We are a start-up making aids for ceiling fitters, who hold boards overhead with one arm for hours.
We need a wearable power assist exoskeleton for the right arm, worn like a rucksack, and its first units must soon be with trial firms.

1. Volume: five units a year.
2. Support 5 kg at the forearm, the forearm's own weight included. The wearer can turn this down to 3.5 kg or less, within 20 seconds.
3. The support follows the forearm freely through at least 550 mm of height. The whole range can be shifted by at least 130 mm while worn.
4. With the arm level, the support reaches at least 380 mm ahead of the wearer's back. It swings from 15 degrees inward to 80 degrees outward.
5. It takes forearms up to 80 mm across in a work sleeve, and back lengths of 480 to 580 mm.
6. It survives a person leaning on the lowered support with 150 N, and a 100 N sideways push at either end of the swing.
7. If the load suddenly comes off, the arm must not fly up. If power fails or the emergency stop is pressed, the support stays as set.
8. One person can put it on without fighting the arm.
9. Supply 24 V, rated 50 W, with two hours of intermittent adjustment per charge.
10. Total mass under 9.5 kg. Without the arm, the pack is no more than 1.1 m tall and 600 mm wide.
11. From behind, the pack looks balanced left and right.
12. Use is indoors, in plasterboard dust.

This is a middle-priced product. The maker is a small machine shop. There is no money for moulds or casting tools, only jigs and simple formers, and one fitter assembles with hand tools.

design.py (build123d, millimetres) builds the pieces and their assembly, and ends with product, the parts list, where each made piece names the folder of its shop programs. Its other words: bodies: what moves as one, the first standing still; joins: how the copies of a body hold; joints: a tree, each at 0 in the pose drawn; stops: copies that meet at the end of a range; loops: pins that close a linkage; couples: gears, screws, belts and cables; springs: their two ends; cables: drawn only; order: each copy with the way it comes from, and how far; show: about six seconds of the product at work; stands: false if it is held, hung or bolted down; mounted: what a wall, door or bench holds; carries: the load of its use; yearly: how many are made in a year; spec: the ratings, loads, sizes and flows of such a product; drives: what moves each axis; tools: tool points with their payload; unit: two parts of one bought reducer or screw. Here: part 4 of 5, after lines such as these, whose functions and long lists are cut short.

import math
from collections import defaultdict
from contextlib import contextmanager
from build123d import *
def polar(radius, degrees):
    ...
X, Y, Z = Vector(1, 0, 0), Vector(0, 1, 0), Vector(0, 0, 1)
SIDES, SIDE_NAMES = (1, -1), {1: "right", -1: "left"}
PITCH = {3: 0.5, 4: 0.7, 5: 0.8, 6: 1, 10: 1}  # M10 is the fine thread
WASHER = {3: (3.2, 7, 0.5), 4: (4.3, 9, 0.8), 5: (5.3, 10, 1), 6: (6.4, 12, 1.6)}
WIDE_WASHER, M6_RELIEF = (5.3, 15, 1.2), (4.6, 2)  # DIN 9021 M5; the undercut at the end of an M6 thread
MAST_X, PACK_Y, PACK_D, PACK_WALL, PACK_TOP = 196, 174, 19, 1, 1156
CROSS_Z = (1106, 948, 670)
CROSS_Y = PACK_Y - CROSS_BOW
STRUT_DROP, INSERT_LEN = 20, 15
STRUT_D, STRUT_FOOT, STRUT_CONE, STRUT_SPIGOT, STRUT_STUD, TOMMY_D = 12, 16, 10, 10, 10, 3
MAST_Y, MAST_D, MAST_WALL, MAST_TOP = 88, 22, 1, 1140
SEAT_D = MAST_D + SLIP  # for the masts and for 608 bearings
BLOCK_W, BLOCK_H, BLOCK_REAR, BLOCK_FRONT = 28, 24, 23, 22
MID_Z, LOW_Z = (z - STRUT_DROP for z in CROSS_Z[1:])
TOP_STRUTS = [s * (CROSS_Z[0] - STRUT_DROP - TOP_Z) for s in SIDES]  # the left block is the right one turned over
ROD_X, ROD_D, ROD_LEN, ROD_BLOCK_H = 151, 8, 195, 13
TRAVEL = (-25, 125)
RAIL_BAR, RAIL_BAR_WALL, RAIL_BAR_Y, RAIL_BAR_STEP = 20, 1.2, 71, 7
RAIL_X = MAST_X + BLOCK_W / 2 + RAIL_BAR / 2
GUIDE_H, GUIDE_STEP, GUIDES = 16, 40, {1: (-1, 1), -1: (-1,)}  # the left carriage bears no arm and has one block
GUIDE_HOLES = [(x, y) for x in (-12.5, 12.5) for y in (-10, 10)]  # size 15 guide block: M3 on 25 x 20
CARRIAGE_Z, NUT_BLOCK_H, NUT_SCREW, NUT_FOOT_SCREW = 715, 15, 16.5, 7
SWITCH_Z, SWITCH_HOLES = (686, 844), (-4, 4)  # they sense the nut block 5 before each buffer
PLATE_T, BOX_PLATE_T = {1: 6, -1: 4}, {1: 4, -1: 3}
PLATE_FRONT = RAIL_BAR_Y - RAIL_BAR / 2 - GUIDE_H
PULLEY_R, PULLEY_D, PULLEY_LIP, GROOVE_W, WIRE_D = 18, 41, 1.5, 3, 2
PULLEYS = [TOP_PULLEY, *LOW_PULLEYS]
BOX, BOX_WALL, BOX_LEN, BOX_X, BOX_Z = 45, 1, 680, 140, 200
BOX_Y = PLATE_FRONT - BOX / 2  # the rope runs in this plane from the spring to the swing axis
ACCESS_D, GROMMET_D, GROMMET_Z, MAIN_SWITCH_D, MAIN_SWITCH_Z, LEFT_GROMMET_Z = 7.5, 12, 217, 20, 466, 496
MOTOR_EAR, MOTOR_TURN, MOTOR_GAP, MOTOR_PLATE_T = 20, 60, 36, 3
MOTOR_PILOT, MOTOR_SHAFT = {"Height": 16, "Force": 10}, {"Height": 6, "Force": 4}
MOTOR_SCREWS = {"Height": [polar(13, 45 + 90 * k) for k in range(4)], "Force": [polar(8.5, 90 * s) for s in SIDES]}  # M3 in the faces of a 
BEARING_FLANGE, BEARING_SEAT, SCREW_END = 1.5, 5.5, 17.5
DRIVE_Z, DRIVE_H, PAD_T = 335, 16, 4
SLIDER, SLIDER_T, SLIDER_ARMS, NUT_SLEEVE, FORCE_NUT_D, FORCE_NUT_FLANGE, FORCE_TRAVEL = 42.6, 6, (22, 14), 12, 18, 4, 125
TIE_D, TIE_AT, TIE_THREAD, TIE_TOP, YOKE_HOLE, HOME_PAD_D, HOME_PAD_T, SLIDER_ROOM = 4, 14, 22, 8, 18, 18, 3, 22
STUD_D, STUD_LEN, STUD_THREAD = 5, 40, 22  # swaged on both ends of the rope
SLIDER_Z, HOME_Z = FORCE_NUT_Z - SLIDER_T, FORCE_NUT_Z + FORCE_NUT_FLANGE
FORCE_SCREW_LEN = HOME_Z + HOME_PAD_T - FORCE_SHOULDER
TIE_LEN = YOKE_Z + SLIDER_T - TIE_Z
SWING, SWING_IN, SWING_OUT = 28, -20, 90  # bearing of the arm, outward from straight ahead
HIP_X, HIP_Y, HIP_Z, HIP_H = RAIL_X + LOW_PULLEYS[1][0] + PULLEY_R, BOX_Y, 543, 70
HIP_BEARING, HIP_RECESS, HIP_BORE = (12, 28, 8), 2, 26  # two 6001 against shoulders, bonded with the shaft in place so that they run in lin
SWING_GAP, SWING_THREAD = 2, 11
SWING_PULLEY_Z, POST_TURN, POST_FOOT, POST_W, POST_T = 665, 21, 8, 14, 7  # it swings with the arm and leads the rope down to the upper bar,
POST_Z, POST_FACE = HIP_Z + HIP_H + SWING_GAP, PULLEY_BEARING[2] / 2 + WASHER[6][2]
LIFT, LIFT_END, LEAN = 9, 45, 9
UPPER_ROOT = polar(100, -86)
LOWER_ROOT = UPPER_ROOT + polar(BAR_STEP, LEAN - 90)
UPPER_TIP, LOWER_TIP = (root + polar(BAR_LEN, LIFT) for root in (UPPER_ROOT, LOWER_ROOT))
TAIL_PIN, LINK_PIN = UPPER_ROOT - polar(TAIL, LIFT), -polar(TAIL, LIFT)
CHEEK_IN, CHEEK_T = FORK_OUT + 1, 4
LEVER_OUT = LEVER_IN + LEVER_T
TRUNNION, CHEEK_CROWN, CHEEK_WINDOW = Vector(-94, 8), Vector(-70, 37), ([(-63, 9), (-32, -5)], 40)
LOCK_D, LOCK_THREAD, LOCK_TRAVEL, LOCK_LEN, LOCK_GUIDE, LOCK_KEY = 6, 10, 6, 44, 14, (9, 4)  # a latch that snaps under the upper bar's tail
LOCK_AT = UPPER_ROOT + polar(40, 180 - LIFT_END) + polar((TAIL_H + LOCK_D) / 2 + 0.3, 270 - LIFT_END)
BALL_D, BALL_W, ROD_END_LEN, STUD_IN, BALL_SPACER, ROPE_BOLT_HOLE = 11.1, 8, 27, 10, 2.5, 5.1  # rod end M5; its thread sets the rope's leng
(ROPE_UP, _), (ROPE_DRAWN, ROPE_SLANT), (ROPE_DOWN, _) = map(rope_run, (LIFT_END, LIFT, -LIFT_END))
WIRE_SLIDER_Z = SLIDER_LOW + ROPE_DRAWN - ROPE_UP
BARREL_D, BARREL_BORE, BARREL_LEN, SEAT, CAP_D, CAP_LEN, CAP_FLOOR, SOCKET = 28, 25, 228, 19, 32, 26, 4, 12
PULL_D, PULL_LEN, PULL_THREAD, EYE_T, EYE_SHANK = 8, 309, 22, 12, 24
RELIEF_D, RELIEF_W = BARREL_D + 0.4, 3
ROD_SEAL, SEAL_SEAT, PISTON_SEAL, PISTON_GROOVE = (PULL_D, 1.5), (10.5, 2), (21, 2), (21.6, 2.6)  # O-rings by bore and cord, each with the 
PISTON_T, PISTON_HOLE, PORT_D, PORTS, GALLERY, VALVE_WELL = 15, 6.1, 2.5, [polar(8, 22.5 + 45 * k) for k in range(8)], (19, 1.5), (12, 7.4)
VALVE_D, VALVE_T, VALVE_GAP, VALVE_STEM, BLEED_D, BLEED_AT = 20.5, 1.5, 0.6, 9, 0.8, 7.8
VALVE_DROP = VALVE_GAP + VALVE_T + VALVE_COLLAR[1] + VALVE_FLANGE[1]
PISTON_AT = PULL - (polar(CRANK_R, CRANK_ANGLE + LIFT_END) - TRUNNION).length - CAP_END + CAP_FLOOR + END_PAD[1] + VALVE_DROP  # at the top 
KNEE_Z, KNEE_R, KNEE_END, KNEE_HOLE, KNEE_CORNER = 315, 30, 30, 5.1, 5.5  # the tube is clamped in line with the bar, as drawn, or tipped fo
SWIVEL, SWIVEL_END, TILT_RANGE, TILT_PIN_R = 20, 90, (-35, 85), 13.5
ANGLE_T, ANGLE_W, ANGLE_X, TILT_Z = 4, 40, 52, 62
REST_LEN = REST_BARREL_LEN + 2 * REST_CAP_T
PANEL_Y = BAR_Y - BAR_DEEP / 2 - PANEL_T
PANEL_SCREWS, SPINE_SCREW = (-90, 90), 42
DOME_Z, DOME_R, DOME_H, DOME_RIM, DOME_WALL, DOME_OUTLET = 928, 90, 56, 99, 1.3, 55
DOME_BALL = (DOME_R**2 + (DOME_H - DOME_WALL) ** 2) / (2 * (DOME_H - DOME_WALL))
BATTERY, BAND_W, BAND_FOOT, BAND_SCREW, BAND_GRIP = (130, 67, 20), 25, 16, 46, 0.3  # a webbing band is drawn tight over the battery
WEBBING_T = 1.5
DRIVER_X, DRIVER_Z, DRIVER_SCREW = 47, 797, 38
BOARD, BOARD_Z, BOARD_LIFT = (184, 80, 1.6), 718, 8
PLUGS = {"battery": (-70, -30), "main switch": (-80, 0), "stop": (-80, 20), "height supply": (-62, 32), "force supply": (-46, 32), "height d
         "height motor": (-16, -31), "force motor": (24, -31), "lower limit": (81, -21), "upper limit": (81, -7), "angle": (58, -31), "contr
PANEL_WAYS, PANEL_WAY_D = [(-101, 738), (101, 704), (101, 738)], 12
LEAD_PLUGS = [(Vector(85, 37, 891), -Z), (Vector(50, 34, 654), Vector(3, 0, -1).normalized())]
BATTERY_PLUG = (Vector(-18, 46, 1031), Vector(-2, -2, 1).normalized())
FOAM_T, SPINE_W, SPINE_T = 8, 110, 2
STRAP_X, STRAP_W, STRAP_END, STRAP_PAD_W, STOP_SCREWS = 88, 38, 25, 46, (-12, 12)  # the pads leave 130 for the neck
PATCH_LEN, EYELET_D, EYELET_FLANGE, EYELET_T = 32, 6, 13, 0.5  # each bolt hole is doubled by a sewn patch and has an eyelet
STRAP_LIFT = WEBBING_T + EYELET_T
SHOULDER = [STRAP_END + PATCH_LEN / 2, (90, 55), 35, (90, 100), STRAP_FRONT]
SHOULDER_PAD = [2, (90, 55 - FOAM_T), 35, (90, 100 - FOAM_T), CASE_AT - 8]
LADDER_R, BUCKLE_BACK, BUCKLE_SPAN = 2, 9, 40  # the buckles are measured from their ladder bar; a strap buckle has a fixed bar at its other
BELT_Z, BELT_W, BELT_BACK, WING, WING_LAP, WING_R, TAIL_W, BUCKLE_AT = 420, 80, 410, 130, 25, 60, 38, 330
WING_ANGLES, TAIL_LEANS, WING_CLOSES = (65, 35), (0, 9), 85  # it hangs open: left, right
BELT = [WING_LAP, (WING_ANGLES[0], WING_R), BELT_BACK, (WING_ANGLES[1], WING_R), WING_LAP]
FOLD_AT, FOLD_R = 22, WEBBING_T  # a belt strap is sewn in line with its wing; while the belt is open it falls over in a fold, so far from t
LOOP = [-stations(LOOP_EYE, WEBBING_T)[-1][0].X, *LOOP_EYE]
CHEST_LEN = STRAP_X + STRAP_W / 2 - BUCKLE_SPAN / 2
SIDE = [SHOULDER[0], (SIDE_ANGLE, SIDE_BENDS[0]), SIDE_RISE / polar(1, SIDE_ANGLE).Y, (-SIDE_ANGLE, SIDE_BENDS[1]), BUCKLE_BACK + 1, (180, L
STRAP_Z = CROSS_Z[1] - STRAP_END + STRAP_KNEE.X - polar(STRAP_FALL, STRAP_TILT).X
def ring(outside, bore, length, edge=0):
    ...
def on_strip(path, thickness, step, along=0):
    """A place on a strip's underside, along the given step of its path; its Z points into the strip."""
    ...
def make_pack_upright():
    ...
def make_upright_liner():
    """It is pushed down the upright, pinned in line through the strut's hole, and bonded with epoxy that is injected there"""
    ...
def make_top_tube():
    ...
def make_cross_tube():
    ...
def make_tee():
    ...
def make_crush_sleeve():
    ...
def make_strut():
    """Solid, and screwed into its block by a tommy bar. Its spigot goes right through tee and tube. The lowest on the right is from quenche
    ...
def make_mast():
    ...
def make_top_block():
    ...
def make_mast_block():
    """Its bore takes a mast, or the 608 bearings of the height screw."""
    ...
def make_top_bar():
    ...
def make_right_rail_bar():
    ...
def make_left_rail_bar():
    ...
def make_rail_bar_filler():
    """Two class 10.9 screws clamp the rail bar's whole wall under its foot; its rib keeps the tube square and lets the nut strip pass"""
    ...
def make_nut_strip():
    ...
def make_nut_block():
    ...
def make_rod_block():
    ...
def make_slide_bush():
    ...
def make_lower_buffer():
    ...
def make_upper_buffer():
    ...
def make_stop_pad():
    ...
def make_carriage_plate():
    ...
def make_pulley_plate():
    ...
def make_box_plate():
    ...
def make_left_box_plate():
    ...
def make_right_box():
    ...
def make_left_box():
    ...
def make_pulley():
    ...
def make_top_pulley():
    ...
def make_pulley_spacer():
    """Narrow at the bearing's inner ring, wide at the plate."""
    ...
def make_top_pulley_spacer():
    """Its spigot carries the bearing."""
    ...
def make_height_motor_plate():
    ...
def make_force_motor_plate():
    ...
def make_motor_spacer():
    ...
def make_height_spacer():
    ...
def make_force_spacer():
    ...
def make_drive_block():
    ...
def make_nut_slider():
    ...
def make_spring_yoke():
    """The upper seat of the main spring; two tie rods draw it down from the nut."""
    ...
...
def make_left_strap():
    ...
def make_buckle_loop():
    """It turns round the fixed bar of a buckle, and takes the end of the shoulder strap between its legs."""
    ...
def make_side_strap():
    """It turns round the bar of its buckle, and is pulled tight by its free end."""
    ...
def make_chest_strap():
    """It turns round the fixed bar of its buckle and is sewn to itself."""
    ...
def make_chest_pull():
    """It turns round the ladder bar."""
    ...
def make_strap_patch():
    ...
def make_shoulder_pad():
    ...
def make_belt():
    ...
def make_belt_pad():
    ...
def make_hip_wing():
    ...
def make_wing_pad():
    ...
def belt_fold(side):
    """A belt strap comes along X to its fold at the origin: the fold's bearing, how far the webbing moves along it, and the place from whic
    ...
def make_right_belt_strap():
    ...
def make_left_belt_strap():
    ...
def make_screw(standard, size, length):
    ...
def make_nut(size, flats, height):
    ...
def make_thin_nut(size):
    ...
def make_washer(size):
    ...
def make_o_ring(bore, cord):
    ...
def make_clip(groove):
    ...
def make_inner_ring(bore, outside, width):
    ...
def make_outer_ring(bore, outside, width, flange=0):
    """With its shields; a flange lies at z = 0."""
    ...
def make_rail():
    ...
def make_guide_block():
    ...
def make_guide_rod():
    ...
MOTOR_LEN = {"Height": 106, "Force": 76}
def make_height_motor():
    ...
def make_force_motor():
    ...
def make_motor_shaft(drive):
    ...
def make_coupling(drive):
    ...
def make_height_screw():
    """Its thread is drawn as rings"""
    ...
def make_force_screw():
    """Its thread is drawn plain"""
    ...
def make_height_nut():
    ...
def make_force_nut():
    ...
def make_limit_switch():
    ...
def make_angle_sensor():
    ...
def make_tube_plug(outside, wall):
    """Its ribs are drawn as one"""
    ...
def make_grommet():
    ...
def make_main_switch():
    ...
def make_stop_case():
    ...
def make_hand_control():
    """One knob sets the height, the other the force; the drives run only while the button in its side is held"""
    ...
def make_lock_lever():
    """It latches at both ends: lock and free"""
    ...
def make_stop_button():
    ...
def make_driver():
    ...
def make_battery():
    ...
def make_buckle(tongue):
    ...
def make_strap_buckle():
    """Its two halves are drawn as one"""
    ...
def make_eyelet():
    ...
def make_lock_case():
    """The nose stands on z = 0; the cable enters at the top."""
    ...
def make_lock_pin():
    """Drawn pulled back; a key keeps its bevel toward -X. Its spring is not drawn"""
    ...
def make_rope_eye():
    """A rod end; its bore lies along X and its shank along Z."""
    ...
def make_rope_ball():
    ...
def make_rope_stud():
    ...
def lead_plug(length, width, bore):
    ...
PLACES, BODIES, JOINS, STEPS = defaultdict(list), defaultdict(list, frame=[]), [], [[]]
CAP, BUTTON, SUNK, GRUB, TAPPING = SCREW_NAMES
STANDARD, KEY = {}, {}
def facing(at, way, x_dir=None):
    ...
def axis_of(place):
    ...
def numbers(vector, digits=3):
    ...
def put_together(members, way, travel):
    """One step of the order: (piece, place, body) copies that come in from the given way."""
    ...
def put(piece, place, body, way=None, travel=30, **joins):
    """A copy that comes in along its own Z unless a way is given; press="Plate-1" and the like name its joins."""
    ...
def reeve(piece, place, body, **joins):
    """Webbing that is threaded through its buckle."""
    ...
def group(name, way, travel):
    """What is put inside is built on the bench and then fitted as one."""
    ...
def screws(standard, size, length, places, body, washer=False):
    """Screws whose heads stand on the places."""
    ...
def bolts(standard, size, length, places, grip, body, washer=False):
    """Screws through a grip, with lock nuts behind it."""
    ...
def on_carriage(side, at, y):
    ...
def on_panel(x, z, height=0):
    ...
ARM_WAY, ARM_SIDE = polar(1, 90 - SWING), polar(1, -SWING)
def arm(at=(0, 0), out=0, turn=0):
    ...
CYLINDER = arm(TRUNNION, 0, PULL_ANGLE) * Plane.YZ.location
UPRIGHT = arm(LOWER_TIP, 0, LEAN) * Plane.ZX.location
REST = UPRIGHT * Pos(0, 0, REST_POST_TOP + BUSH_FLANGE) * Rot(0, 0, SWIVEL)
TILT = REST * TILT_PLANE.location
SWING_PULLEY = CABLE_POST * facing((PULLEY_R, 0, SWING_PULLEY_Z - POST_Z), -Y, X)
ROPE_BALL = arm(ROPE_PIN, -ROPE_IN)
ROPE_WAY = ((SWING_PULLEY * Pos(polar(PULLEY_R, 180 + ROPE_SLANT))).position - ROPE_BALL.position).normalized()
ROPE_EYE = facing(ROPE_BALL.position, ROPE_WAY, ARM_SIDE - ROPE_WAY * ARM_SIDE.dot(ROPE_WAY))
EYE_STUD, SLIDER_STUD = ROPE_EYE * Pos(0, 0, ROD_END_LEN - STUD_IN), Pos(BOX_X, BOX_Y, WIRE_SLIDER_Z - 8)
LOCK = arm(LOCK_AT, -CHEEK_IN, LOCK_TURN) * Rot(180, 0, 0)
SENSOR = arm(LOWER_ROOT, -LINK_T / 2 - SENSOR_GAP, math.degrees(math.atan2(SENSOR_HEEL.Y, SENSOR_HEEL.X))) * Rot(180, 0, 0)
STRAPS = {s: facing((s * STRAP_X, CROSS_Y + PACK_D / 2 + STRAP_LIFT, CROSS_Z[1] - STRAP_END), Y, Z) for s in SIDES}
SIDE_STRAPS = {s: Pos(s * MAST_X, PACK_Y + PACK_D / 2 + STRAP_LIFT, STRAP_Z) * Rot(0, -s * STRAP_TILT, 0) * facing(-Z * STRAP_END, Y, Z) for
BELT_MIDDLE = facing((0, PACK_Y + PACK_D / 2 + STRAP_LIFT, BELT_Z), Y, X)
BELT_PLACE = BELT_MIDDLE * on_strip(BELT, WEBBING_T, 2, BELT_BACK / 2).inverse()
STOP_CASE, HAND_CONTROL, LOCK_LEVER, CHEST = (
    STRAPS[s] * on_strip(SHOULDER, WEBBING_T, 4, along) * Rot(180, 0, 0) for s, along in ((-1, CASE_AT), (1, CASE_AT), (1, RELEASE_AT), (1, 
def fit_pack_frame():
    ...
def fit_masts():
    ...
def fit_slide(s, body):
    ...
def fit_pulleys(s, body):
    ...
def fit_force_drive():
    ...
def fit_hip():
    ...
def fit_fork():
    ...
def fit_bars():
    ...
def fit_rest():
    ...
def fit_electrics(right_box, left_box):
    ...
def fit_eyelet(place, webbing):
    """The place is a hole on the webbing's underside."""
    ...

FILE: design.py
def fit_harness():
    front = CROSS_Y + PACK_D / 2
    for s in SIDES:
        for at in ((SPINE_SCREW, CROSS_Y, CROSS_Z[2]), (SPINE_SCREW, CROSS_Y, CROSS_Z[1]), (STRAP_X, CROSS_Y, CROSS_Z[1]), (MAST_X, PACK_Y, STRAP_Z), (MAST_X, PACK_Y, BELT_Z)):
            put("Crush sleeve", facing((s * at[0], at[1] - PACK_D / 2, at[2]), Y), "frame", travel=PACK_D + 2)
    spine = facing((0, front, CROSS_Z[2] + SPINE_HALF), Y, X)
    plate = put("Back plate", spine, "frame")
    screws(BUTTON, 4, 30, [facing((s * SPINE_SCREW, front + SPINE_T, CROSS_Z[2]), Y) for s in SIDES], "frame")
    bolts(BUTTON, 4, 30, [facing((s * SPINE_SCREW, front + SPINE_T, CROSS_Z[1]), Y) for s in SIDES], PACK_D + SPINE_T, "frame", washer=True)
    put("Back pad", spine * Pos(0, 0, SPINE_T), "frame", glue=plate)
    straps, eyelets = {}, []
    for s in SIDES:
        with group(f"shoulder strap {SIDE_NAMES[s]}", Y, 40):
            straps[s] = put("Right strap" if s > 0 else "Left strap", STRAPS[s], "frame")
            cases = [HAND_CONTROL, LOCK_LEVER] if s > 0 else [STOP_CASE]
            if s > 0:
                put("Hand control", HAND_CONTROL, "frame")
                put("Lock lever", LOCK_LEVER, "frame")
            else:
                put_together([("Stop case", STOP_CASE, "frame"), ("Stop button", STOP_CASE * Pos(0, 0, 26), "frame")], Y, 20)
            screws(BUTTON, 4, 8, [case * facing((0, y, -WEBBING_T), -Z) for case in cases for y in STOP_SCREWS], "frame", washer=True)
            put("Shoulder pad", STRAPS[s] * Pos(SHOULDER[0] - SHOULDER_PAD[0], 0, WEBBING_T), "frame", X, 70, glue=straps[s])
            bar = SIDE_STRAPS[s] * on_strip(SIDE, WEBBING_T, 5)
            with group(f"buckle {SIDE_NAMES[s]}", -Plane(bar).x_dir, LOOP[0] + 5):
                buckle = put("Strap buckle", bar, "frame")
                reeve("Buckle loop", bar * Pos(BUCKLE_SPAN + LOOP[0], 0) * Rot(0, 0, 180), "frame", sew=[buckle, straps[s]])
            side = reeve("Side strap", SIDE_STRAPS[s], "frame", clamp=buckle)
            eyelets += [fit_eyelet(place * Pos(STRAP_END, 0), webbing) for place, webbing in ((STRAPS[s], straps[s]), (SIDE_STRAPS[s], side))]
    with group("chest strap", Y, 40):
        middle = facing((0, *tuple(CHEST.position)[1:]), Y, X)
        buckle = put("Strap buckle", middle * Pos(-BUCKLE_SPAN / 2, 0), "frame")
        start = Pos(-BUCKLE_SPAN / 2 - CHEST_LEN, 0)
        reeve("Chest strap", middle * Rot(0, 0, 180) * start, "frame", sew=[buckle, straps[1]])
        reeve("Chest pull", middle * start, "frame", clamp=buckle, sew=straps[-1])
    with group("belt", Y, 30):
        belt = put("Belt", BELT_PLACE, "frame")
        eyelets += [fit_eyelet(BELT_MIDDLE * Pos(s * MAST_X, 0) * Rot(0, 0, 90), belt) for s in SIDES]
    bolts(BUTTON, 4, 30, eyelets, PACK_D + 2 * STRAP_LIFT, "frame", washer=True)
    put("Belt pad", BELT_MIDDLE * Pos(0, 0, WEBBING_T), "frame", glue=belt)
    for s, step, piece, body in zip((-1, 1), (1, 4), ("Buckle tongue", "Buckle socket"), ("frame", "belt")):
        place = BELT_PLACE * on_strip(BELT, WEBBING_T, step) * Pos(s * WING / 2, 0, WEBBING_T)
        with group(f"{SIDE_NAMES[s]} wing", axis_of(place), 10):
            wing = put("Hip wing", place, body, sew=belt)
            put("Wing pad", place * Pos(0, 0, WEBBING_T), body, glue=wing)
            fold = place * Pos(s * (WING / 2 - FOLD_AT), 0) * Rot(180, 0, 90 - 90 * s)
            with group(f"{SIDE_NAMES[s]} belt strap", axis_of(fold), 10):
                buckle = put(piece, fold * belt_fold(s)[2] * Pos(BUCKLE_AT, 0), body)
                reeve(f"{SIDE_NAMES[s].title()} belt strap", fold, body, clamp=buckle, sew=wing)


fit_pack_frame()
fit_masts()
BOXES = fit_slide(1, "carriage"), fit_slide(-1, "frame")
fit_force_drive()
fit_pulleys(1, "carriage")
fit_pulleys(-1, "frame")  # the left pulleys carry no rope
fit_hip()
fit_fork()
fit_bars()
fit_rest()
fit_electrics(*BOXES)
fit_harness()


def copies(piece, shape):
    return [place * shape for place in PLACES[piece]]


if __name__ == "__main__":
    assembly = Compound(children=[
        *copies("Pack upright", make_pack_upright()),  # Pack upright
        *copies("Upright liner", make_upright_liner()),  # Upright liner
        *copies("Tee", make_tee()),  # Tee
        *copies("Top tube", make_top_tube()),  # Top tube
        *copies("Tube insert", ring(PACK_D - 2 * PACK_WALL - 0.1, 5, INSERT_LEN)),  # Tube insert
        *copies("Cross tube", make_cross_tube()),  # Cross tube
        *copies("Washer M5", make_washer(5)),  # Washer M5
        *copies("Strut", make_strut()),  # Strut
        *copies("Steel strut", make_strut()),  # Steel strut
        *copies("Wide washer", ring(WIDE_WASHER[1], WIDE_WASHER[0], WIDE_WASHER[2])),  # Wide washer
        *copies("Height screw", make_height_screw()),  # Height screw
        *copies("Height nut", make_height_nut()),  # Height nut
        *copies("Nut block", make_nut_block()),  # Nut block
        *copies("Lower buffer", make_lower_buffer()),  # Lower buffer
        *copies("Bearing F608 outer", make_outer_ring(8, 22, 7, BEARING_FLANGE)),  # Bearing F608 outer
        *copies("Bearing F608 inner", make_inner_ring(8, 22, 7)),  # Bearing F608 inner
        *copies("Mast block", make_mast_block()),  # Mast block
        *copies("Height spacer", make_height_spacer()),  # Height spacer
        *copies("Thin nut M8", make_thin_nut(8)),  # Thin nut M8
        *copies("Height coupling", make_coupling("Height")),  # Height coupling
        *copies("Motor spacer", make_motor_spacer()),  # Motor spacer
        *copies("Height motor", make_height_motor()),  # Height motor
        *copies("Height motor shaft", make_motor_shaft("Height")),  # Height motor shaft
        *copies("Height motor plate", make_height_motor_plate()),  # Height motor plate
        *copies("Bearing 608 outer", make_outer_ring(8, 22, 7)),  # Bearing 608 outer
        *copies("Bearing 608 inner", make_inner_ring(8, 22, 7)),  # Bearing 608 inner
        *copies("Mast", make_mast()),  # Mast
        *copies("Top bar", make_top_bar()),  # Top bar
        *copies("Top block", make_top_block()),  # Top block
        *copies("Guide rod", make_guide_rod()),  # Guide rod
        *copies("Upper buffer", make_upper_buffer()),  # Upper buffer
        *copies("Mast plug", make_tube_plug(MAST_D, MAST_WALL)),  # Mast plug
        *copies("Pack plug", make_tube_plug(PACK_D, PACK_WALL)),  # Pack plug
        *copies("Right rail bar", make_right_rail_bar()),  # Right rail bar
        *copies("Rail bar filler", make_rail_bar_filler()),  # Rail bar filler
        *copies("Nut strip", make_nut_strip()),  # Nut strip
        *copies("Rail", make_rail()),  # Rail
        *copies("Rail cap", ring(6, 0, 1.2)),  # Rail cap
        *copies("Guide block", make_guide_block()),  # Guide block
        *copies("Limit switch", make_limit_switch()),  # Limit switch
        *copies("Rod block", make_rod_block()),  # Rod block
        *copies("Slide bush", make_slide_bush()),  # Slide bush
        *copies("Shim", ring(12, 6.1, BOX_PLATE_T[1] - BOX_PLATE_T[-1])),  # Shim
        *copies("Bush", make_bush()),  # Bush
        *copies("Box plate", make_box_plate()),  # Box plate
        *copies("Left box plate", make_left_box_plate()),  # Left box plate
        *copies("Carriage plate", make_carriage_plate()),  # Carriage plate
        *copies("Lock nut M4", make_nut(4, 7, 5)),  # Lock nut M4
        *copies("Right box", make_right_box()),  # Right box
        *copies("Left rail bar", make_left_rail_bar()),  # Left rail bar
        *copies("Pulley plate", make_pulley_plate()),  # Pulley plate
        *copies("Left box", make_left_box()),  # Left box
        *copies("Force screw", make_force_screw()),  # Force screw
        *copies("Force nut", make_force_nut()),  # Force nut
        *copies("Nut slider", make_nut_slider()),  # Nut slider
        *copies("Home pad", make_home_pad()),  # Home pad
        *copies("Stop washer", ring(HOME_PAD_D, WASHER[6][0], WASHER[6][2])),  # Stop washer
        *copies("Spring yoke", make_spring_yoke()),  # Spring yoke
        *copies("Tie rod", make_tie_rod()),  # Tie rod
        *copies("Thin nut M4", make_thin_nut(4)),  # Thin nut M4
        *copies("Stop pad", make_stop_pad()),  # Stop pad
        *copies("Drive block", make_drive_block()),  # Drive block
        *copies("Force spacer", make_force_spacer()),  # Force spacer
        *copies("Force coupling", make_coupling("Force")),  # Force coupling
        *copies("Force motor", make_force_motor()),  # Force motor
        *copies("Force motor shaft", make_motor_shaft("Force")),  # Force motor shaft
        *copies("Force motor plate", make_force_motor_plate()),  # Force motor plate
        *copies("Main spring", make_main_spring()),  # Main spring
        *copies("Wire slider", make_wire_slider()),  # Wire slider
        *copies("Rope stud", make_rope_stud()),  # Rope stud
        *copies("Thin nut M5", make_thin_nut(5)),  # Thin nut M5
        *copies("Lock nut M5", make_nut(5, 8, 6.2)),  # Lock nut M5
        *copies("Top pulley spacer", make_top_pulley_spacer()),  # Top pulley spacer
        *copies("Top pulley", make_top_pulley()),  # Top pulley
        *copies("Washer M6", make_washer(6)),  # Washer M6
        *copies("Pulley", make_pulley()),  # Pulley
        *copies("Bearing 626 outer", make_outer_ring(6, 19, 6)),  # Bearing 626 outer
        *copies("Bearing 626 inner", make_inner_ring(6, 19, 6)),  # Bearing 626 inner
        *copies("Pulley spacer", make_pulley_spacer()),  # Pulley spacer
        *copies("Hip housing", make_hip_housing()),  # Hip housing
        *copies("Bearing 6001 outer", make_outer_ring(*HIP_BEARING)),  # Bearing 6001 outer
        *copies("Bearing 6001 inner", make_inner_ring(*HIP_BEARING)),  # Bearing 6001 inner
        *copies("Inner spacer", make_inner_spacer()),  # Inner spacer
        *copies("Swing shaft", make_swing_shaft()),  # Swing shaft
        *copies("Dowel 4x12", ring(4, 0, 12, 0.4)),  # Dowel 4x12
        *copies("Swing ring", make_swing_ring()),  # Swing ring
        *copies("Swing bracket", make_swing_bracket()),  # Swing bracket
        *copies("Swing stop", make_swing_stop()),  # Swing stop
        *copies("Swing buffer", make_swing_buffer()),  # Swing buffer
        *copies("Thin nut M12", make_thin_nut(12)),  # Thin nut M12
        *copies("Crank", make_crank()),  # Crank
        *copies("Pivot sleeve", make_pivot_sleeve()),  # Pivot sleeve
        *copies("Cross shaft", make_cross_shaft()),  # Cross shaft
        *copies("Washer M4", make_washer(4)),  # Washer M4
        *copies("Inner cheek", make_inner_cheek()),  # Inner cheek
        *copies("Packer", make_packer()),  # Packer
        *copies("Root link", make_root_link()),  # Root link
        *copies("Stop spacer", make_stop_spacer()),  # Stop spacer
        *copies("Stop sleeve", make_stop_sleeve()),  # Stop sleeve
        *copies("Eye spacer", make_eye_spacer()),  # Eye spacer
        *copies("Cylinder head", make_cylinder_head()),  # Cylinder head
        *copies("Rod seal", make_o_ring(*ROD_SEAL)),  # Rod seal
        *copies("Rod guide", make_rod_guide()),  # Rod guide
        *copies("Gland plate", make_gland_plate()),  # Gland plate
        *copies("Trunnion", make_trunnion()),  # Trunnion
        *copies("Pull rod", make_pull_rod()),  # Pull rod
        *copies("Thin nut M6", make_thin_nut(6)),  # Thin nut M6
        *copies("Rod eye", make_rod_eye()),  # Rod eye
        *copies("Cylinder spring", make_cylinder_spring()),  # Cylinder spring
        *copies("Piston", make_piston()),  # Piston
        *copies("Piston seal", make_o_ring(*PISTON_SEAL)),  # Piston seal
        *copies("Valve spring", make_valve_spring()),  # Valve spring
        *copies("Valve disc", make_valve_disc()),  # Valve disc
        *copies("Valve nut", make_valve_nut()),  # Valve nut
        *copies("Barrel", make_barrel()),  # Barrel
        *copies("Cylinder cap", make_cylinder_cap()),  # Cylinder cap
        *copies("End pad", make_end_pad()),  # End pad
        *copies("Outer cheek", make_outer_cheek()),  # Outer cheek
        *copies("Lever", make_lever()),  # Lever
        *copies("Lever knob", make_lever_knob()),  # Lever knob
        *copies("Lock pin", make_lock_pin()),  # Lock pin
        *copies("Lock case", make_lock_case()),  # Lock case
        *copies("Thin nut M10", make_thin_nut(10)),  # Thin nut M10
        *copies("Cable post", make_cable_post()),  # Cable post
        *copies("Upright bar", make_upright_bar()),  # Upright bar
        *copies("Upright tube", make_upright_tube()),  # Upright tube
        *copies("Tail fork", make_tail_fork()),  # Tail fork
        *copies("Bar fork", make_bar_fork()),  # Bar fork
        *copies("Upper tube", make_upper_tube()),  # Upper tube
        *copies("Lower tube", make_lower_tube()),  # Lower tube
        *copies("Short block", make_short_block()),  # Short block
        *copies("Long block", make_long_block()),  # Long block
        *copies("Rope lug", make_rope_lug()),  # Rope lug
        *copies("Dowel 4x30", ring(4, 0, 30, 0.4)),  # Dowel 4x30
        *copies("Bar bush", make_bar_bush()),  # Bar bush
        *copies("Bar pin", make_bar_pin()),  # Bar pin
        *copies("Bar clip", make_clip(8)),  # Bar clip
        *copies("Rope eye", make_rope_eye()),  # Rope eye
        *copies("Rope ball", make_rope_ball()),  # Rope ball
        *copies("Ball spacer", make_ball_spacer()),  # Ball spacer
        *copies("Pin", make_pin()),  # Pin
        *copies("Clip", make_clip(7)),  # Clip
        *copies("Magnet", ring(6, 0, 2, 0.15)),  # Magnet
        *copies("Sensor spacer", make_sensor_spacer()),  # Sensor spacer
        *copies("Angle sensor", make_angle_sensor()),  # Angle sensor
        *copies("Tail spacer", make_tail_spacer()),  # Tail spacer
        *copies("Short link", make_short_link()),  # Short link
        *copies("Tube filler", make_tube_filler()),  # Tube filler
        *copies("Rest post", make_rest_post()),  # Rest post
        *copies("Dowel 4x16", ring(4, 0, 16, 0.4)),  # Dowel 4x16
        *copies("Rest angle", make_rest_angle()),  # Rest angle
        *copies("Rest cap", make_rest_cap()),  # Rest cap
        *copies("Bearing 688 outer", make_outer_ring(8, 16, 5)),  # Bearing 688 outer
        *copies("Bearing 688 inner", make_inner_ring(8, 16, 5)),  # Bearing 688 inner
        *copies("Rest barrel", make_rest_barrel()),  # Rest barrel
        *copies("Tilt shaft", make_tilt_shaft()),  # Tilt shaft
        *copies("Rest disc", make_rest_disc()),  # Rest disc
        *copies("Tilt spacer", make_tilt_spacer()),  # Tilt spacer
        *copies("Cuff", make_cuff()),  # Cuff
        *copies("Cuff pad", make_cuff_pad()),  # Cuff pad
        *copies("Forearm strap", make_forearm_strap()),  # Forearm strap
        *copies("Panel post", make_panel_post()),  # Panel post
        *copies("Panel", make_panel()),  # Panel
        *copies("Battery", make_battery()),  # Battery
        *copies("Battery band", make_battery_band()),  # Battery band
        *copies("Washer M3", make_washer(3)),  # Washer M3
        *copies("Lock nut M3", make_nut(3, 5.5, 4)),  # Lock nut M3
        *copies("Dome", make_dome()),  # Dome
        *copies("Driver", make_driver()),  # Driver
        *copies("Board spacer", make_board_spacer()),  # Board spacer
        *copies("Control board", make_control_board()),  # Control board
        *copies("Tape", make_tape()),  # Tape
        *copies("Grommet", make_grommet()),  # Grommet
        *copies("Main switch", make_main_switch()),  # Main switch
        *copies("Lead plug", lead_plug(28, 10, 7)),  # Lead plug
        *copies("Battery plug", lead_plug(18, 11, 7)),  # Battery plug
        *copies("Crush sleeve", make_crush_sleeve()),  # Crush sleeve
        *copies("Back plate", make_back_plate()),  # Back plate
        *copies("Back pad", make_back_pad()),  # Back pad
        *copies("Right strap", make_right_strap()),  # Right strap
        *copies("Shoulder pad", make_shoulder_pad()),  # Shoulder pad
        *copies("Left strap", make_left_strap()),  # Left strap
        *copies("Stop case", make_stop_case()),  # Stop case
        *copies("Stop button", make_stop_button()),  # Stop button
        *copies("Hand control", make_hand_control()),  # Hand control
        *copies("Lock lever", make_lock_lever()),  # Lock lever
        *copies("Strap buckle", make_strap_buckle()),  # Strap buckle
        *copies("Buckle loop", make_buckle_loop()),  # Buckle loop
        *copies("Side strap", make_side_strap()),  # Side strap
        *copies("Chest strap", make_chest_strap()),  # Chest strap
        *copies("Chest pull", make_chest_pull()),  # Chest pull
        *copies("Strap patch", make_strap_patch()),  # Strap patch
        *copies("Eyelet", make_eyelet()),  # Eyelet
        *copies("Eyelet washer", ring(EYELET_FLANGE, EYELET_D, EYELET_T)),  # Eyelet washer
        *copies("Belt", make_belt()),  # Belt
        *copies("Belt pad", make_belt_pad()),  # Belt pad
        *copies("Hip wing", make_hip_wing()),  # Hip wing
        *copies("Wing pad", make_wing_pad()),  # Wing pad
        *copies("Right belt strap", make_right_belt_strap()),  # Right belt strap
        *copies("Left belt strap", make_left_belt_strap()),  # Left belt strap
        *copies("Buckle tongue", make_buckle(True)),  # Buckle tongue
        *copies("Buckle socket", make_buckle(False)),  # Buckle socket
        *copies("Button screw M3x6", make_screw(BUTTON, 3, 6)),  # Button screw M3x6
        *copies("Button screw M3x8", make_screw(BUTTON, 3, 8)),  # Button screw M3x8
        *copies("Button screw M3x10", make_screw(BUTTON, 3, 10)),  # Button screw M3x10
        *copies("Button screw M3x16", make_screw(BUTTON, 3, 16)),  # Button screw M3x16
        *copies("Button screw M4x8", make_screw(BUTTON, 4, 8)),  # Button screw M4x8
        *copies("Button screw M4x10", make_screw(BUTTON, 4, 10)),  # Button screw M4x10
        *copies("Button screw M4x12", make_screw(BUTTON, 4, 12)),  # Button screw M4x12
        *copies("Button screw M4x16", make_screw(BUTTON, 4, 16)),  # Button screw M4x16
        *copies("Button screw M4x25", make_screw(BUTTON, 4, 25)),  # Button screw M4x25
        *copies("Button screw M4x30", make_screw(BUTTON, 4, 30)),  # Button screw M4x30
        *copies("Button screw M5x10", make_screw(BUTTON, 5, 10)),  # Button screw M5x10
        *copies("Button screw M5x12", make_screw(BUTTON, 5, 12)),  # Button screw M5x12
        *copies("Button screw M5x16", make_screw(BUTTON, 5, 16)),  # Button screw M5x16
        *copies("Button screw M5x30", make_screw(BUTTON, 5, 30)),  # Button screw M5x30
        *copies("Button screw M6x10", make_screw(BUTTON, 6, 10)),  # Button screw M6x10
        *copies("Button screw M6x16", make_screw(BUTTON, 6, 16)),  # Button screw M6x16
        *copies("Button screw M6x25", make_screw(BUTTON, 6, 25)),  # Button screw M6x25
        *copies("Button screw M6x45", make_screw(BUTTON, 6, 45)),  # Button screw M6x45
        *copies("Cap screw M3x8", make_screw(CAP, 3, 8)),  # Cap screw M3x8
        *copies("Cap screw M3x10", make_screw(CAP, 3, 10)),  # Cap screw M3x10
        *copies("Cap screw M4x10", make_screw(CAP, 4, 10)),  # Cap screw M4x10
        *copies("Cap screw M4x12", make_screw(CAP, 4, 12)),  # Cap screw M4x12
        *copies("Cap screw M4x35", make_screw(CAP, 4, 35)),  # Cap screw M4x35
        *copies("Cap screw M4x50", make_screw(CAP, 4, 50)),  # Cap screw M4x50
        *copies("Cap screw M4x80", make_screw(CAP, 4, 80)),  # Cap screw M4x80
        *copies("Cap screw M5x12", make_screw(CAP, 5, 12)),  # Cap screw M5x12
        *copies("Cap screw M5x35", make_screw(CAP, 5, 35)),  # Cap screw M5x35
        *copies("Cap screw M5x45", make_screw(CAP, 5, 45)),  # Cap screw M5x45
        *copies("Countersunk screw M5x20", make_screw(SUNK, 5, 20)),  # Countersunk screw M5x20
        *copies("Countersunk screw M5x50", make_screw(SUNK, 5, 50)),  # Countersunk screw M5x50
        *copies("Set screw M4x8", make_screw(GRUB, 4, 8)),  # Set screw M4x8
        *copies("Set screw M5x12", make_screw(GRUB, 5, 12)),  # Set screw M5x12
        *copies("Tapping screw 2.9x6.5", make_screw(TAPPING, 2.9, 6.5)),  # Tapping screw 2.9x6.5
        *copies("Tapping screw 2.9x13", make_screw(TAPPING, 2.9, 13)),  # Tapping screw 2.9x13
        *copies("Tapping screw 4.2x9.5", make_screw(TAPPING, 4.2, 9.5)),  # Tapping screw 4.2x9.5
    ])


def lead(diameter, finish, *legs):
    """A cable through (body, point, ...) legs; a (point, direction) pair fixes its heading there."""
    marks = [(body, *(map(Vector, at) if len(tuple(at)) == 2 else (Vector(at), None))) for body, *points in legs for at in points]
    through = []
    for k, (body, at, way) in enumerate(marks):
        before, after = marks[max(k - 1, 0)][1], marks[min(k + 1, len(marks) - 1)][1]
        through.append([body, numbers(at, 1), numbers((way or (at - before) / max((at - before).length, 1) + (after - at) / max((after - at).length, 1)).normalized())])
    return {"d": diameter, "finish": finish, "through": through}


def plug(name, way=-1, pin=0):
    """The top of a plug on the control board, and the way its lead leaves (-1) or comes (1)."""
    x, y = PLUGS[name]
    return on_panel(x + pin, BOARD_Z + y, BOARD_LIFT + BOARD[2] + 7).position, Y * way


def terminal(side, x):
    """A terminal on top of a driver, entered from the rear."""
    return on_panel(side * DRIVER_X + x, DRIVER_Z + 21, 16).position, Y


def driver_socket(side):
    return on_panel(side * DRIVER_X + 20, DRIVER_Z - 20, 24).position, Y


def on_pulley(k, degrees, turn):
    rim, along = polar(PULLEY_R, degrees), polar(turn, degrees + 90)
    return on_carriage(1, Vector(PULLEYS[k]) + rim, BOX_Y), Vector(along.X, 0, along.Y)


def spot(place, *at):
    return (place * Pos(*at)).position


def on_swing_pulley(degrees):
    return spot(SWING_PULLEY, polar(PULLEY_R, degrees)), spot(SWING_PULLEY, polar(1, degrees + 90)) - SWING_PULLEY.position


def through(at, way, length):
    return [(at + way * end * length / 2, way) for end in (-1, 1)]


def over_shoulder(side, across):
    return [spot(STRAPS[side] * on_strip(SHOULDER, WEBBING_T, step), 0, across, -2.5) for step in (2, 3, 4)]

def supply_pair(name, side, loop):
    """Plus and minus from the board to a driver, with their spare length looped over the dome."""
    return [lead(2.2, colour, ("frame", plug(name, pin=2 * pole), *[Vector(at) + Vector(0.6, 1.2, 0.6) * pole for at in loop], terminal(side, 23 + 3 * pole)))
            for pole, colour in ((-1, RED), (1, BLACK))]


RED, BLACK, ORANGE, YELLOW, BLUE, GREY = "#c8243c plastic", "black rubber", "#d9822b plastic", "#d9ac2b plastic", "#3050b0 plastic", "#c5c8cc plastic"
OUTLET_WAY = (on_panel(0, 0) * Pos(DOME_OUTLET_WAY)).position - on_panel(0, 0).position
OUTLET = on_panel(0, DOME_Z, DOME_H - DOME_BALL).position + OUTLET_WAY * DOME_BALL

# Supply: 24 V from the 7S battery, 5 A fuse, main switch; a 29.4 V charger plugs in at the board's lower edge, behind the fuse. Rails on the control board:
#   24 V switched, 4 A at most (height motor 2.8 A peak, force motor 1.2 A peak), through relay K1 to both drivers; K1's coil runs through the stop button and two transistors in series,
#     one worked by the hold-to-run button of the hand control, one by the controller's output D12, so each of the three cuts the drives alone; input A6 checks that K1 has dropped
#   5 V, 1 A, from converter U1: controller, encoders, limit switches, angle sensor and hand control, 0.15 A in all
# Plugs are alike only where their pins are: battery XT30, main switch VH 3, driver supplies VH 2, stop button XH 2, sensors XH 3, motors XH 6, drivers XH 7, hand control PH 6.
# Height motor and encoder: left driver, by the red lead. Force motor and encoder: right driver, by the orange lead.
# Each driver takes PWM and direction and returns its current and its motor poles by its grey lead.
# Limit switches: inputs D7 and D8. Angle sensor: input A0. Hand control on the right strap, six cores: inputs A3 and A4. Its potentiometers lie between two 1 k resistors and give 0.7 to 4.3 V;
# a broken or shorted core reads outside that, and the controller drops K1, which leaves height and force where they are.
# Neither screw needs a brake. The force screw homes at its lightest end, on the home pad by motor current, and stays there until the force knob has been turned down.
# The first cable is the wire rope, 7 x 19, which runs on pulleys only and pulls by its stud and eye on the ball in the upper bar; the second works the lock.
# The ties that hold the leads every 100 are not drawn
CABLES = [
    lead(WIRE_D, "steel", ("wire slider", (spot(SLIDER_STUD, 0, 0, STUD_THREAD), Z), (spot(SLIDER_STUD, 0, 0, STUD_LEN), Z)),
         ("carriage", *[on_pulley(0, a, -1) for a in (180, 135, 90, 45, 0)], *[on_pulley(1, a, 1) for a in (180, 225, 273)], *[on_pulley(2, a, -1) for a in (93, 45, 0)]),
         ("swing", on_swing_pulley(180), on_swing_pulley(180 + ROPE_SLANT)), ("rope eye", (spot(EYE_STUD, 0, 0, STUD_LEN), -ROPE_WAY)),
         ("upper bar", (spot(ROPE_EYE, 0, 0, BALL_D / 2), -ROPE_WAY))),
    lead(3, BLACK, ("swing", (spot(LOCK, 0, 0, LOCK_LEN), -ARM_SIDE)), ("carriage", (200, 48, 490), (172, 58, 530)),
         ("frame", (150, 100, 610), (132, 134, 700), (112, 134, 820), (104, 138, 935), (104, 152, 990), *over_shoulder(1, 16)[:2],
          *[(spot(HAND_CONTROL, x, -23, 3), -Z) for x in (-30, 27)], (spot(LOCK_LEVER, -9, -12, 6), -Z))),
    lead(6, BLACK, ("frame", (on_panel(-9, DOME_Z + BATTERY[1] / 2, 6).position - X * 12, Z), (OUTLET, OUTLET_WAY), *through(*BATTERY_PLUG, 18), (-62, 22, 1020), (-92, 8, 965), (-124, -8, 902),
                    (-146, -12, 813), (-139, -12, 730), (-112, -10, 684), (-80, 12, 680), plug("battery", 1))),
    *supply_pair("height supply", -1, [(-72, 34, 775), (-84, 36, 825), (-103, 46, 880), (-103, 50, 960), (-91, 52, 1033), (-42, 55, 1066), (11, 52, 1047), (60, 46, 1008), (97, 50, 972),
                                       (107, 48, 925), (92, 48, 870), (44, 44, 838), (0, 38, 828), (-20, 38, 820)]),
    *supply_pair("force supply", 1, [(-48, 32, 775), (-36, 30, 828), (-10, 22, 872), (-40, 16, 905), (-50, 18, 946), (-25, 22, 988), (17, 34, 1008), (52, 38, 1000), (84, 42, 968),
                                     (90, 39, 930), *[at for at, _ in through(*LEAD_PLUGS[0], 36)], (76, 35, 842)]),
    *[lead(4, GREY, ("frame", plug(name), (x, 30, 764), driver_socket(side))) for name, side, x in (("height driver", -1, -24), ("force driver", 1, 65))],
    *[lead(2.5, colour, ("frame", plug("main switch", pin=4 * pole), *[Vector(at) + X * 1.4 * pole for at in ((-70, 34, 700), (-62, 33, 660), (-63, 35, 618), (-85, 30, 570), (-90, 26, 525))],
                         (-92, BOX_Y + 1.5 * pole, LEFT_GROMMET_Z + 4), ((BOX / 2 - BOX_X, BOX_Y + 1.5 * pole, LEFT_GROMMET_Z), -X), (-131, BOX_Y + 2 * pole - 3, 484),
                         ((16 - BOX_X - BOX / 2, BOX_Y - 8 + 3 * pole, MAIN_SWITCH_Z), -X))) for pole, colour in ((1, YELLOW), (-1, BLUE))],
    lead(3.5, RED, ("frame", plug("height motor"), (-8, 38, 668), (-3, 42, 623), (-5, 42, 570), (22, 48, 529), (70, 58, 512), (130, 72, 478), (178, 84, 464),
                    ((MAST_X, MAST_Y, LOW_Z - BLOCK_H / 2 - MOTOR_GAP - MOTOR_PLATE_T - MOTOR_LEN["Height"]), Z))),
    lead(4, ORANGE, ("frame", plug("force motor"), (26, 38, 672), *through(*LEAD_PLUGS[1], 28), (70, 32, 634), (58, 30, 610), (45, 25, 582), (66, 22, 536)),
         ("carriage", ((BOX_X - BOX / 2 - 5, BOX_Y + 8, 490), -Z), ((BOX_X - BOX / 2 - 5, BOX_Y + 8, 290), -Z), (BOX_X - BOX / 2 - 19, BOX_Y + 3, GROMMET_Z + 16),
          ((BOX_X - BOX / 2, BOX_Y, GROMMET_Z), X), ((BOX_X - 8, BOX_Y, GROMMET_Z), X))),
    *[lead(2.5, BLACK, ("frame", plug(name), (PANEL_WAYS[1][0] - 9, 44, z), ((PANEL_WAYS[1][0], PANEL_Y, z), Y), (125, 118, z), (190, 126, z), *rest))
      for name, z, rest in (("lower limit", PANEL_WAYS[1][1] - 2, [(214, 112, 684), ((RAIL_X, RAIL_BAR_Y + RAIL_BAR / 2 + 7, SWITCH_Z[0]), -Y)]),
                            ("upper limit", PANEL_WAYS[1][1] + 2, [((RAIL_X, 104, 740), Z), ((RAIL_X, 100, 835), Z), ((RAIL_X, RAIL_BAR_Y + RAIL_BAR / 2 + 7, SWITCH_Z[1]), -Y)]))],
    lead(3.5, BLACK, ("frame", plug("stop"), (PANEL_WAYS[0][0] + 10, 43, PANEL_WAYS[0][1]), ((PANEL_WAYS[0][0], PANEL_Y, PANEL_WAYS[0][1]), Y), (-100, 112, 790), (-88, 134, 930), (-88, 152, 990),
                      *over_shoulder(-1, 0), (spot(STOP_CASE, -19, 0, 6), -Z))),
    lead(4.5, BLACK, ("frame", plug("control"), (PANEL_WAYS[2][0] - 10, 43, PANEL_WAYS[2][1]), ((PANEL_WAYS[2][0], PANEL_Y, PANEL_WAYS[2][1]), Y), (100, 112, 790), (88, 134, 930), (88, 152, 990),
                      *over_shoulder(1, 0), (spot(HAND_CONTROL, -27, 0, 4), -Z))),
    lead(3, BLACK, ("frame", plug("angle"), (76, 42, 672), (90, 58, 620), (118, 60, 570)),
         ("carriage", (158, 56, 578), (178, 32, 604), (204, 16, 630), ((HIP_X - 12, HIP_Y - 3, POST_Z + 22), X), ((HIP_X, HIP_Y, POST_Z + POST_FOOT + 3), -Z)),
         ("swing", ((HIP_X, HIP_Y, POST_Z + POST_FOOT - SHAFT_GRIP - 9), -Z), spot(arm((-44, -95)), 0, 0, -48), spot(arm((-16, -140)), 0, 0, -35), spot(arm((18, -190)), 0, 0, -24), (spot(SENSOR, -4, 7, 4), -Z))),
]

ALU, STRONG, SHEET, STAINLESS, BRONZE = "aluminium 6061-T6", "aluminium 7075-T6", "aluminium 5052-H32", "stainless steel 303", "phosphor bronze"
MADE = {
    (ALU, "#d4501c paint"): ["Pack upright"],
    ("aluminium 6063-T6", "#d4501c paint"): ["Top tube", "Cross tube"],
    ("aluminium 6063-T6", "aluminium"): ["Mast", "Top bar", "Right rail bar", "Left rail bar", "Right box", "Left box", "Upright tube"],
    (ALU, "aluminium"): ["Top block", "Mast block", "Nut block", "Rod block", "Pulley plate", "Pulley", "Top pulley", "Pulley spacer", "Top pulley spacer", "Height motor plate",
                         "Force motor plate", "Height spacer", "Force spacer", "Motor spacer", "Drive block", "Nut slider", "Wire slider", "Spring yoke", "Hip housing", "Inner spacer",
                         "Cable post", "Swing ring", "Swing bracket", "Swing stop", "Packer", "Stop spacer", "Upper tube", "Lower tube", "Short block", "Long block", "Rope lug", "Tail spacer",
                         "Eye spacer", "Lever knob", "Sensor spacer", "Tilt spacer", "Barrel", "Cylinder head", "Gland plate", "Cylinder cap", "Rod eye", "Rest cap", "Panel post", "Crush sleeve",
                         "Rail bar filler", "Upright liner"],
    (STRONG, "aluminium"): ["Strut", "Nut strip", "Carriage plate", "Box plate", "Left box plate", "Tie rod", "Inner cheek", "Outer cheek", "Root link", "Tail fork", "Bar fork", "Lever", "Crank",
                            "Short link", "Upright bar", "Pull rod", "Valve disc", "Valve nut", "Tilt shaft"],
    (ALU, "black paint"): ["Rest post", "Rest barrel"],
    (ALU, "white paint"): ["Rest disc"],
    (SHEET, "black paint"): ["Rest angle"],
    (ALU, "#85838c paint"): ["Cuff"],
    (STAINLESS, "stainless steel"): ["Pin", "Bar pin", "Cross shaft", "Pivot sleeve", "Trunnion", "Ball spacer"],  # from cold-drawn bar
    ("alloy steel 42CrMo4", "zinc steel"): ["Swing shaft", "Steel strut"],
    ("spring steel", "steel"): ["Main spring", "Cylinder spring", "Valve spring"],
    (BRONZE, "bronze"): ["Bush", "Bar bush"],
    ("acetal (POM)", "white plastic"): ["Piston", "Rod guide", "Slide bush", "Tube filler", "Board spacer"],
    ("PA12", "#c9cbcc plastic"): ["Tee"],
    ("ABS", "#26292b plastic"): ["Dome", "Back plate"],
    ("PC", "clear"): ["Panel"],
    ("FR4", "green"): ["Control board"],
    ("rubber NBR", "black rubber"): ["Lower buffer", "Stop pad", "Stop sleeve", "End pad", "Home pad", "Swing buffer"],
    ("rubber NBR", "#b9bbbd plastic"): ["Upper buffer"],
    ("foam", "#85838c plastic"): ["Cuff pad"],
    ("foam", "black rubber"): ["Back pad", "Shoulder pad", "Belt pad", "Wing pad"],
    ("fabric", "black rubber"): ["Battery band", "Right strap", "Left strap", "Buckle loop", "Side strap", "Chest strap", "Chest pull", "Strap patch", "Belt", "Hip wing",
                                 "Right belt strap", "Left belt strap"],
    ("fabric", "#85838c plastic"): ["Forearm strap"],
    ("fabric", "white plastic"): ["Tape"],
}


def thread(size, start, end, male=False, pitch=None):
    return {"male": male, "d": size, "pitch": pitch or PITCH[size], "from": numbers(Vector(start)), "to": numbers(Vector(end))}


def unit(name, finish, material, grams, *threads):
    return {"bought": name, "finish": finish, "material": material, "grams": grams, **({"threads": list(threads)} if threads else {})}


def nut_thread(block):
    nut = -block - 2 * BEARING_FLANGE
    return thread(8, Z * (nut + 1), Z * (nut - 6), True, 1)


THREADS = {
    "Barrel": [thread(BARREL_D, Z * z, Z * (z + SOCKET), True, 1) for z in (0, BARREL_LEN - SOCKET)],
    "Cylinder head": [thread(BARREL_D, Z * (-SEAT - SOCKET), Z * (-SEAT - RELIEF_W), pitch=1)],
    "Cylinder cap": [thread(BARREL_D, Z * CAP_LEN, Z * (CAP_LEN - SOCKET + RELIEF_W), pitch=1)],
    "Pull rod": [thread(6, Z * 0, Z * (PULL_THREAD - M6_RELIEF[1]), True), thread(6, Z * (PULL_LEN - PULL_THREAD + 2), Z * PULL_LEN, True)],
    **{strut: [thread(6, Z * -STRUT_STUD, Z * -M6_RELIEF[1], True)] for strut in ("Strut", "Steel strut")},
    "Mast block": [thread(6, Y * BLOCK_FRONT, Y * SEAT_D / 2)],
    "Top block": [thread(6, (0, BLOCK_FRONT, z), (0, SEAT_D / 2, z)) for z in TOP_STRUTS],
    "Inner cheek": [thread(LOCK_THREAD, LOCK_AT, LOCK_AT + Z * CHEEK_T)],
    "Tie rod": [thread(TIE_D, Z * 0, Z * TIE_THREAD, True), thread(TIE_D, Z * (TIE_LEN - TIE_TOP), Z * TIE_LEN, True)],
    "Spring yoke": [thread(TIE_D, Y * s * TIE_AT, Y * s * TIE_AT + Z * SLIDER_T) for s in SIDES],
    "Valve nut": [thread(6, Z * 0, Z * (VALVE_DROP + VALVE_WELL[1]))],
    "Rod eye": [thread(6, X * -EYE_SHANK, X * (13 - EYE_SHANK))],
    "Swing shaft": [thread(12, Z * (-SHAFT_GRIP - 8), Z * (SWING_THREAD - SHAFT_GRIP - 8), True, 1)],
}
MOTORS = {"Height": "DC motor 24 V 30 W with 32 mm gearhead 16:1 and 128-line encoder", "Force": "DC motor 24 V 14 W with 22 mm gearhead 62:1 and 128-line encoder"}
HEIGHT_SCREW = "lead screw Tr16x4, hard-anodised aluminium, ends machined, with polymer flange nut"
FORCE_SCREW = "lead screw Tr12x3, hard-anodised aluminium, ends machined, with polymer flange nut"
GUIDE = "miniature linear guide, size 15, hard-anodised rail 310 with its blocks"
STOP = "emergency stop switch 24 V 3 A, latching, normally closed, in its case"
BUCKLE = "side-release buckle clip 38 with ladder locks"
LATCH = "spring latch with keyed, bevelled pin 6, M10 x 1, held back by its Bowden cable and latching lever"
ROD_END = "rod end M5, female, PTFE-lined, for 20 degrees of tilt"
EYELET = "brass eyelet 4.5 with its washer"
CASE_THREADS = [thread(4, (0, y, 0), (0, y, 8)) for y in STOP_SCREWS]
STANDARD |= {**{clip: f"DIN6799 {groove}" for clip, groove, _ in PINS.values()},
             **{seal: "ORING {}x{}".format(*size) for seal, size in (("Rod seal", ROD_SEAL), ("Piston seal", PISTON_SEAL))},
             **{f"Dowel 4x{length}": f"ISO2338 4x{length}" for length in (12, 16, 30)},
             **{f"Bearing {size} {part}": f"BEARING {size}" for size in ("608", "626", "688", "6001") for part in ("inner", "outer")}}
UNITS = {
    **{f"{drive} motor": unit(MOTORS[drive], "#9a9ca0 paint", "steel", grams, *[thread(3, at, at - Z * 6) for at in MOTOR_SCREWS[drive]]) for drive, grams in (("Height", 250), ("Force", 135))},
    **{f"{drive} motor shaft": unit(MOTORS[drive], "steel", "steel", grams) for drive, grams in (("Height", 6), ("Force", 2.7))},
    **{f"{drive} coupling": unit(f"flexible clamp coupling 6 x {bore}, 19 x 22", "aluminium", "aluminium", 14) for drive, bore in MOTOR_SHAFT.items()},
    "Height screw": unit(HEIGHT_SCREW, "#a9abb2 paint", "aluminium", 115, nut_thread(BLOCK_H)),
    "Height nut": unit(HEIGHT_SCREW, "#d8c66a plastic", "acetal", 7),
    "Force screw": unit(FORCE_SCREW, "#a9abb2 paint", "aluminium", 50, nut_thread(DRIVE_H), thread(6, Z * FORCE_SCREW_LEN, Z * (FORCE_SCREW_LEN - 12))),
    "Force nut": unit(FORCE_SCREW, "#d8c66a plastic", "acetal", 5),
    "Rope stud": unit("threaded terminal M5 x 40, swaged on 2 mm wire rope", "stainless steel", "stainless steel", 5.5, thread(STUD_D, Z * 0, Z * STUD_THREAD, True)),
    "Rope eye": unit(ROD_END, "zinc steel", "steel", 13, thread(STUD_D, Z * ROD_END_LEN, Z * (ROD_END_LEN - STUD_IN - 4))),
    "Rope ball": unit(ROD_END, "steel", "steel", 4),
    "Lock case": unit(LATCH, "zinc steel", "steel", 20, thread(LOCK_THREAD, Z * 0, Z * LOCK_GUIDE, True)),
    "Lock pin": unit(LATCH, "steel", "steel", 5),
    "Lock lever": unit("latching lever for a Bowden cable", "black plastic", "PA6", 11, *CASE_THREADS),
    "Bearing F608 outer": unit("flanged ball bearing F608ZZ", "steel", "steel", 9),
    "Bearing F608 inner": unit("flanged ball bearing F608ZZ", "steel", "steel", 4),
    "Rail": unit(GUIDE, "#7f7a6c paint", "aluminium", 102),
    "Guide block": unit(GUIDE, "steel", "zinc", 29, *[thread(3, (x, -GUIDE_H, z), (x, 6 - GUIDE_H, z)) for x, z in GUIDE_HOLES]),
    "Rail cap": unit("hole cap for size 15 rail", "#1f7a4d plastic", "PA6", 0.1),
    "Guide rod": unit("precision shaft 8 x 195, hard-anodised aluminium, one end tapped M4", "#8a8783 paint", "aluminium", 26, thread(4, Z * ROD_LEN, Z * (ROD_LEN - 12))),
    "Tube insert": unit("bond-in threaded plug M5 for 19 x 1 tube", "black plastic", "PA6", 5, thread(5, Z * 0, Z * INSERT_LEN)),
    "Pack plug": unit("ribbed rubber plug for 19 x 1 tube", "black rubber", "rubber", 1.3),
    "Mast plug": unit("ribbed rubber plug for 22 x 1 tube", "#b9bbbd plastic", "rubber", 1.7),
    "Wide washer": unit("washer DIN9021 M5", "zinc steel", "steel", 1.5),
    "Stop washer": unit("washer DIN9021 M6", "steel", "steel", 2.8),
    "Shim": unit("shim washer DIN988 6 x 12 x 1", "steel", "steel", 0.7),
    "Limit switch": unit("inductive proximity switch 5 to 24 V, 3 mm on all metals, NPN, normally closed", "black plastic", "PBT", 4),
    "Angle sensor": unit("contactless Hall potentiometer 5 V, 120 degrees", "#77797c plastic", "PBT", 6),
    "Magnet": unit("neodymium disc magnet 6 x 2 for angle sensors, diametrically magnetised", "zinc steel", "steel", 0.4),
    "Driver": unit("DC motor driver 24 V 5 A, current-controlled", "#1b1d1f plastic", "aluminium", 85),
    "Battery": unit("lithium-ion pack 7S1P 25.2 V 3.4 Ah with protection board and thermistor", "#2a56a8 plastic", "PVC", 345),
    "Main switch": unit("round snap-in rocker switch 20 mm, 24 V 10 A", "black plastic", "PA6", 6),
    "Stop case": unit(STOP, "#d9b420 plastic", "ABS", 28, *CASE_THREADS),
    "Stop button": unit(STOP, "#c0281e plastic", "ABS", 6),
    "Hand control": unit("remote control box with two 10 k potentiometers, knobs and a hold-to-run button, 5 V", "black plastic", "ABS", 35, *CASE_THREADS),
    "Lead plug": unit("keyed in-line connector 3 A", "white plastic", "PA6", 2),
    "Battery plug": unit("keyed in-line connector 10 A", "#c8243c plastic", "PA6", 2.5),
    "Grommet": unit("rubber grommet 12 x 9", "black rubber", "rubber", 0.5),
    "Strap buckle": unit("side-release buckle clip 25 with a ladder lock and a fixed bar", "black plastic", "acetal", 8),
    "Eyelet": unit(EYELET, "brass", "brass", 0.8),
    "Eyelet washer": unit(EYELET, "brass", "brass", 0.4),
    "Buckle socket": unit(BUCKLE, "black plastic", "acetal", 9),
    "Buckle tongue": unit(BUCKLE, "black plastic", "acetal", 8),
}


def joint(name, kind, on, moves, place, axis, span=None, **more):
    return {"name": name, "type": kind, "on": on, "moves": moves, "at": numbers(place.position), "axis": numbers(axis, 6), **({"range": list(span)} if span else {}), **more}


def loop(first, second, at):
    return {"between": [first, second], "at": numbers(arm(at).position), "axis": numbers(ARM_SIDE, 6)}


LIFT_RANGE = (-LIFT_END - LIFT, LIFT_END - LIFT)
SWING_RANGE = (SWING - SWING_OUT, SWING - SWING_IN)
SWIVEL_RANGE = (-SWIVEL_END - SWIVEL, SWIVEL_END - SWIVEL)
BOX_AXIS = Pos(BOX_X, BOX_Y, SLIDER_Z)

product = {
    "name": "Wearable one-arm power assist exoskeleton",
    "yearly": 5,
    "pieces": {
        **{piece: {"folder": piece.lower().replace(" ", "_"), "material": material, "finish": finish, **({"threads": THREADS[piece]} if piece in THREADS else {})}
           for (material, finish), pieces in MADE.items() for piece in pieces},
        **{piece: {"bought": name, "finish": {"BEARING": "steel", "ORING": "black rubber"}.get(name.split()[0], "zinc steel")} for piece, name in STANDARD.items()},
        **UNITS,
    },
    "bodies": dict(BODIES),
    # Threads that have no lock nut are set with medium threadlocker; glue at a bearing's seat is retaining compound
    "joins": JOINS,
    # "hand" is the wearer's forearm in the cuff; without it the springs raise the arm to its upper stop
    "joints": [
        joint("height", "slide", "frame", "carriage", Pos(RAIL_X, PLATE_FRONT, CARRIAGE_Z), Z, TRAVEL),
        joint("swing", "hinge", "carriage", "swing", Pos(HIP_X, HIP_Y, HIP_Z + HIP_H / 2), Z, SWING_RANGE, holds_by="hand", after={"belt": WING_CLOSES}),
        joint("lift", "hinge", "swing", "upper bar", arm(UPPER_ROOT), ARM_SIDE, LIFT_RANGE, holds_by="hand"),
        joint("follower", "hinge", "upper bar", "upright", arm(UPPER_TIP), ARM_SIDE),
        joint("knee", "hinge", "upright", "post", UPRIGHT * Pos(0, 0, KNEE_Z), -ARM_SIDE, (0, KNEE_END), holds_by=["Upright tube-1", "Upright bar-1"]),
        joint("swivel", "hinge", "post", "rest", REST, axis_of(REST), SWIVEL_RANGE, holds_by="hand"),
        joint("tilt", "hinge", "rest", "cuff", TILT * Pos(0, 0, ANGLE_T + REST_LEN / 2), axis_of(TILT), TILT_RANGE, holds_by="hand"),
        joint("lower bar", "hinge", "swing", "lower bar", arm(LOWER_ROOT), ARM_SIDE),
        joint("lever", "hinge", "swing", "lever", arm(), ARM_SIDE),
        joint("short link", "hinge", "lever", "short link", arm(LINK_PIN, LEVER_OUT + 3), ARM_SIDE),
        joint("cylinder", "hinge", "swing", "cylinder", arm(TRUNNION), ARM_SIDE),
        joint("pull rod", "slide", "cylinder", "pull rod", CYLINDER, axis_of(CYLINDER)),
        joint("valve", "slide", "pull rod", "valve", CYLINDER * Pos(0, 0, PISTON_AT - VALVE_GAP), axis_of(CYLINDER), (0, VALVE_GAP), holds_by="load"),
        joint("rope eye", "hinge", "upper bar", "rope eye", ROPE_BALL, ARM_SIDE),
        joint("lock", "slide", "swing", "lock", LOCK, ARM_SIDE, (0, LOCK_TRAVEL), holds_by=["Lock pin-1", "Lock case-1"]),
        joint("force", "slide", "carriage", "nut slider", BOX_AXIS, Z, (-FORCE_TRAVEL, 0)),
        joint("wire", "slide", "carriage", "wire slider", Pos(BOX_X, BOX_Y, WIRE_SLIDER_Z), Z),
        joint("belt", "hinge", "frame", "belt", BELT_MIDDLE * Pos(BELT_BACK / 2, 0, 8), Z, (0, WING_CLOSES), flexes="Belt-1", holds_by="hand"),  # the open belt bends all along as it is closed
        joint("height screw", "hinge", "frame", "height screw", Pos(MAST_X, MAST_Y, LOW_Z), Z),
        joint("force screw", "hinge", "carriage", "force screw", Pos(BOX_X, BOX_Y, DRIVE_Z), Z),
        *[joint(f"{SIDE_NAMES[s]} pulley {k + 1}", "hinge", on, f"{SIDE_NAMES[s]} pulley {k + 1}", Pos(on_carriage(s, at, BOX_Y)), Y)
          for s, on in zip(SIDES, ("carriage", "frame")) for k, at in enumerate(PULLEYS)],
        joint("swing pulley", "hinge", "swing", "swing pulley", SWING_PULLEY, axis_of(SWING_PULLEY)),
    ],
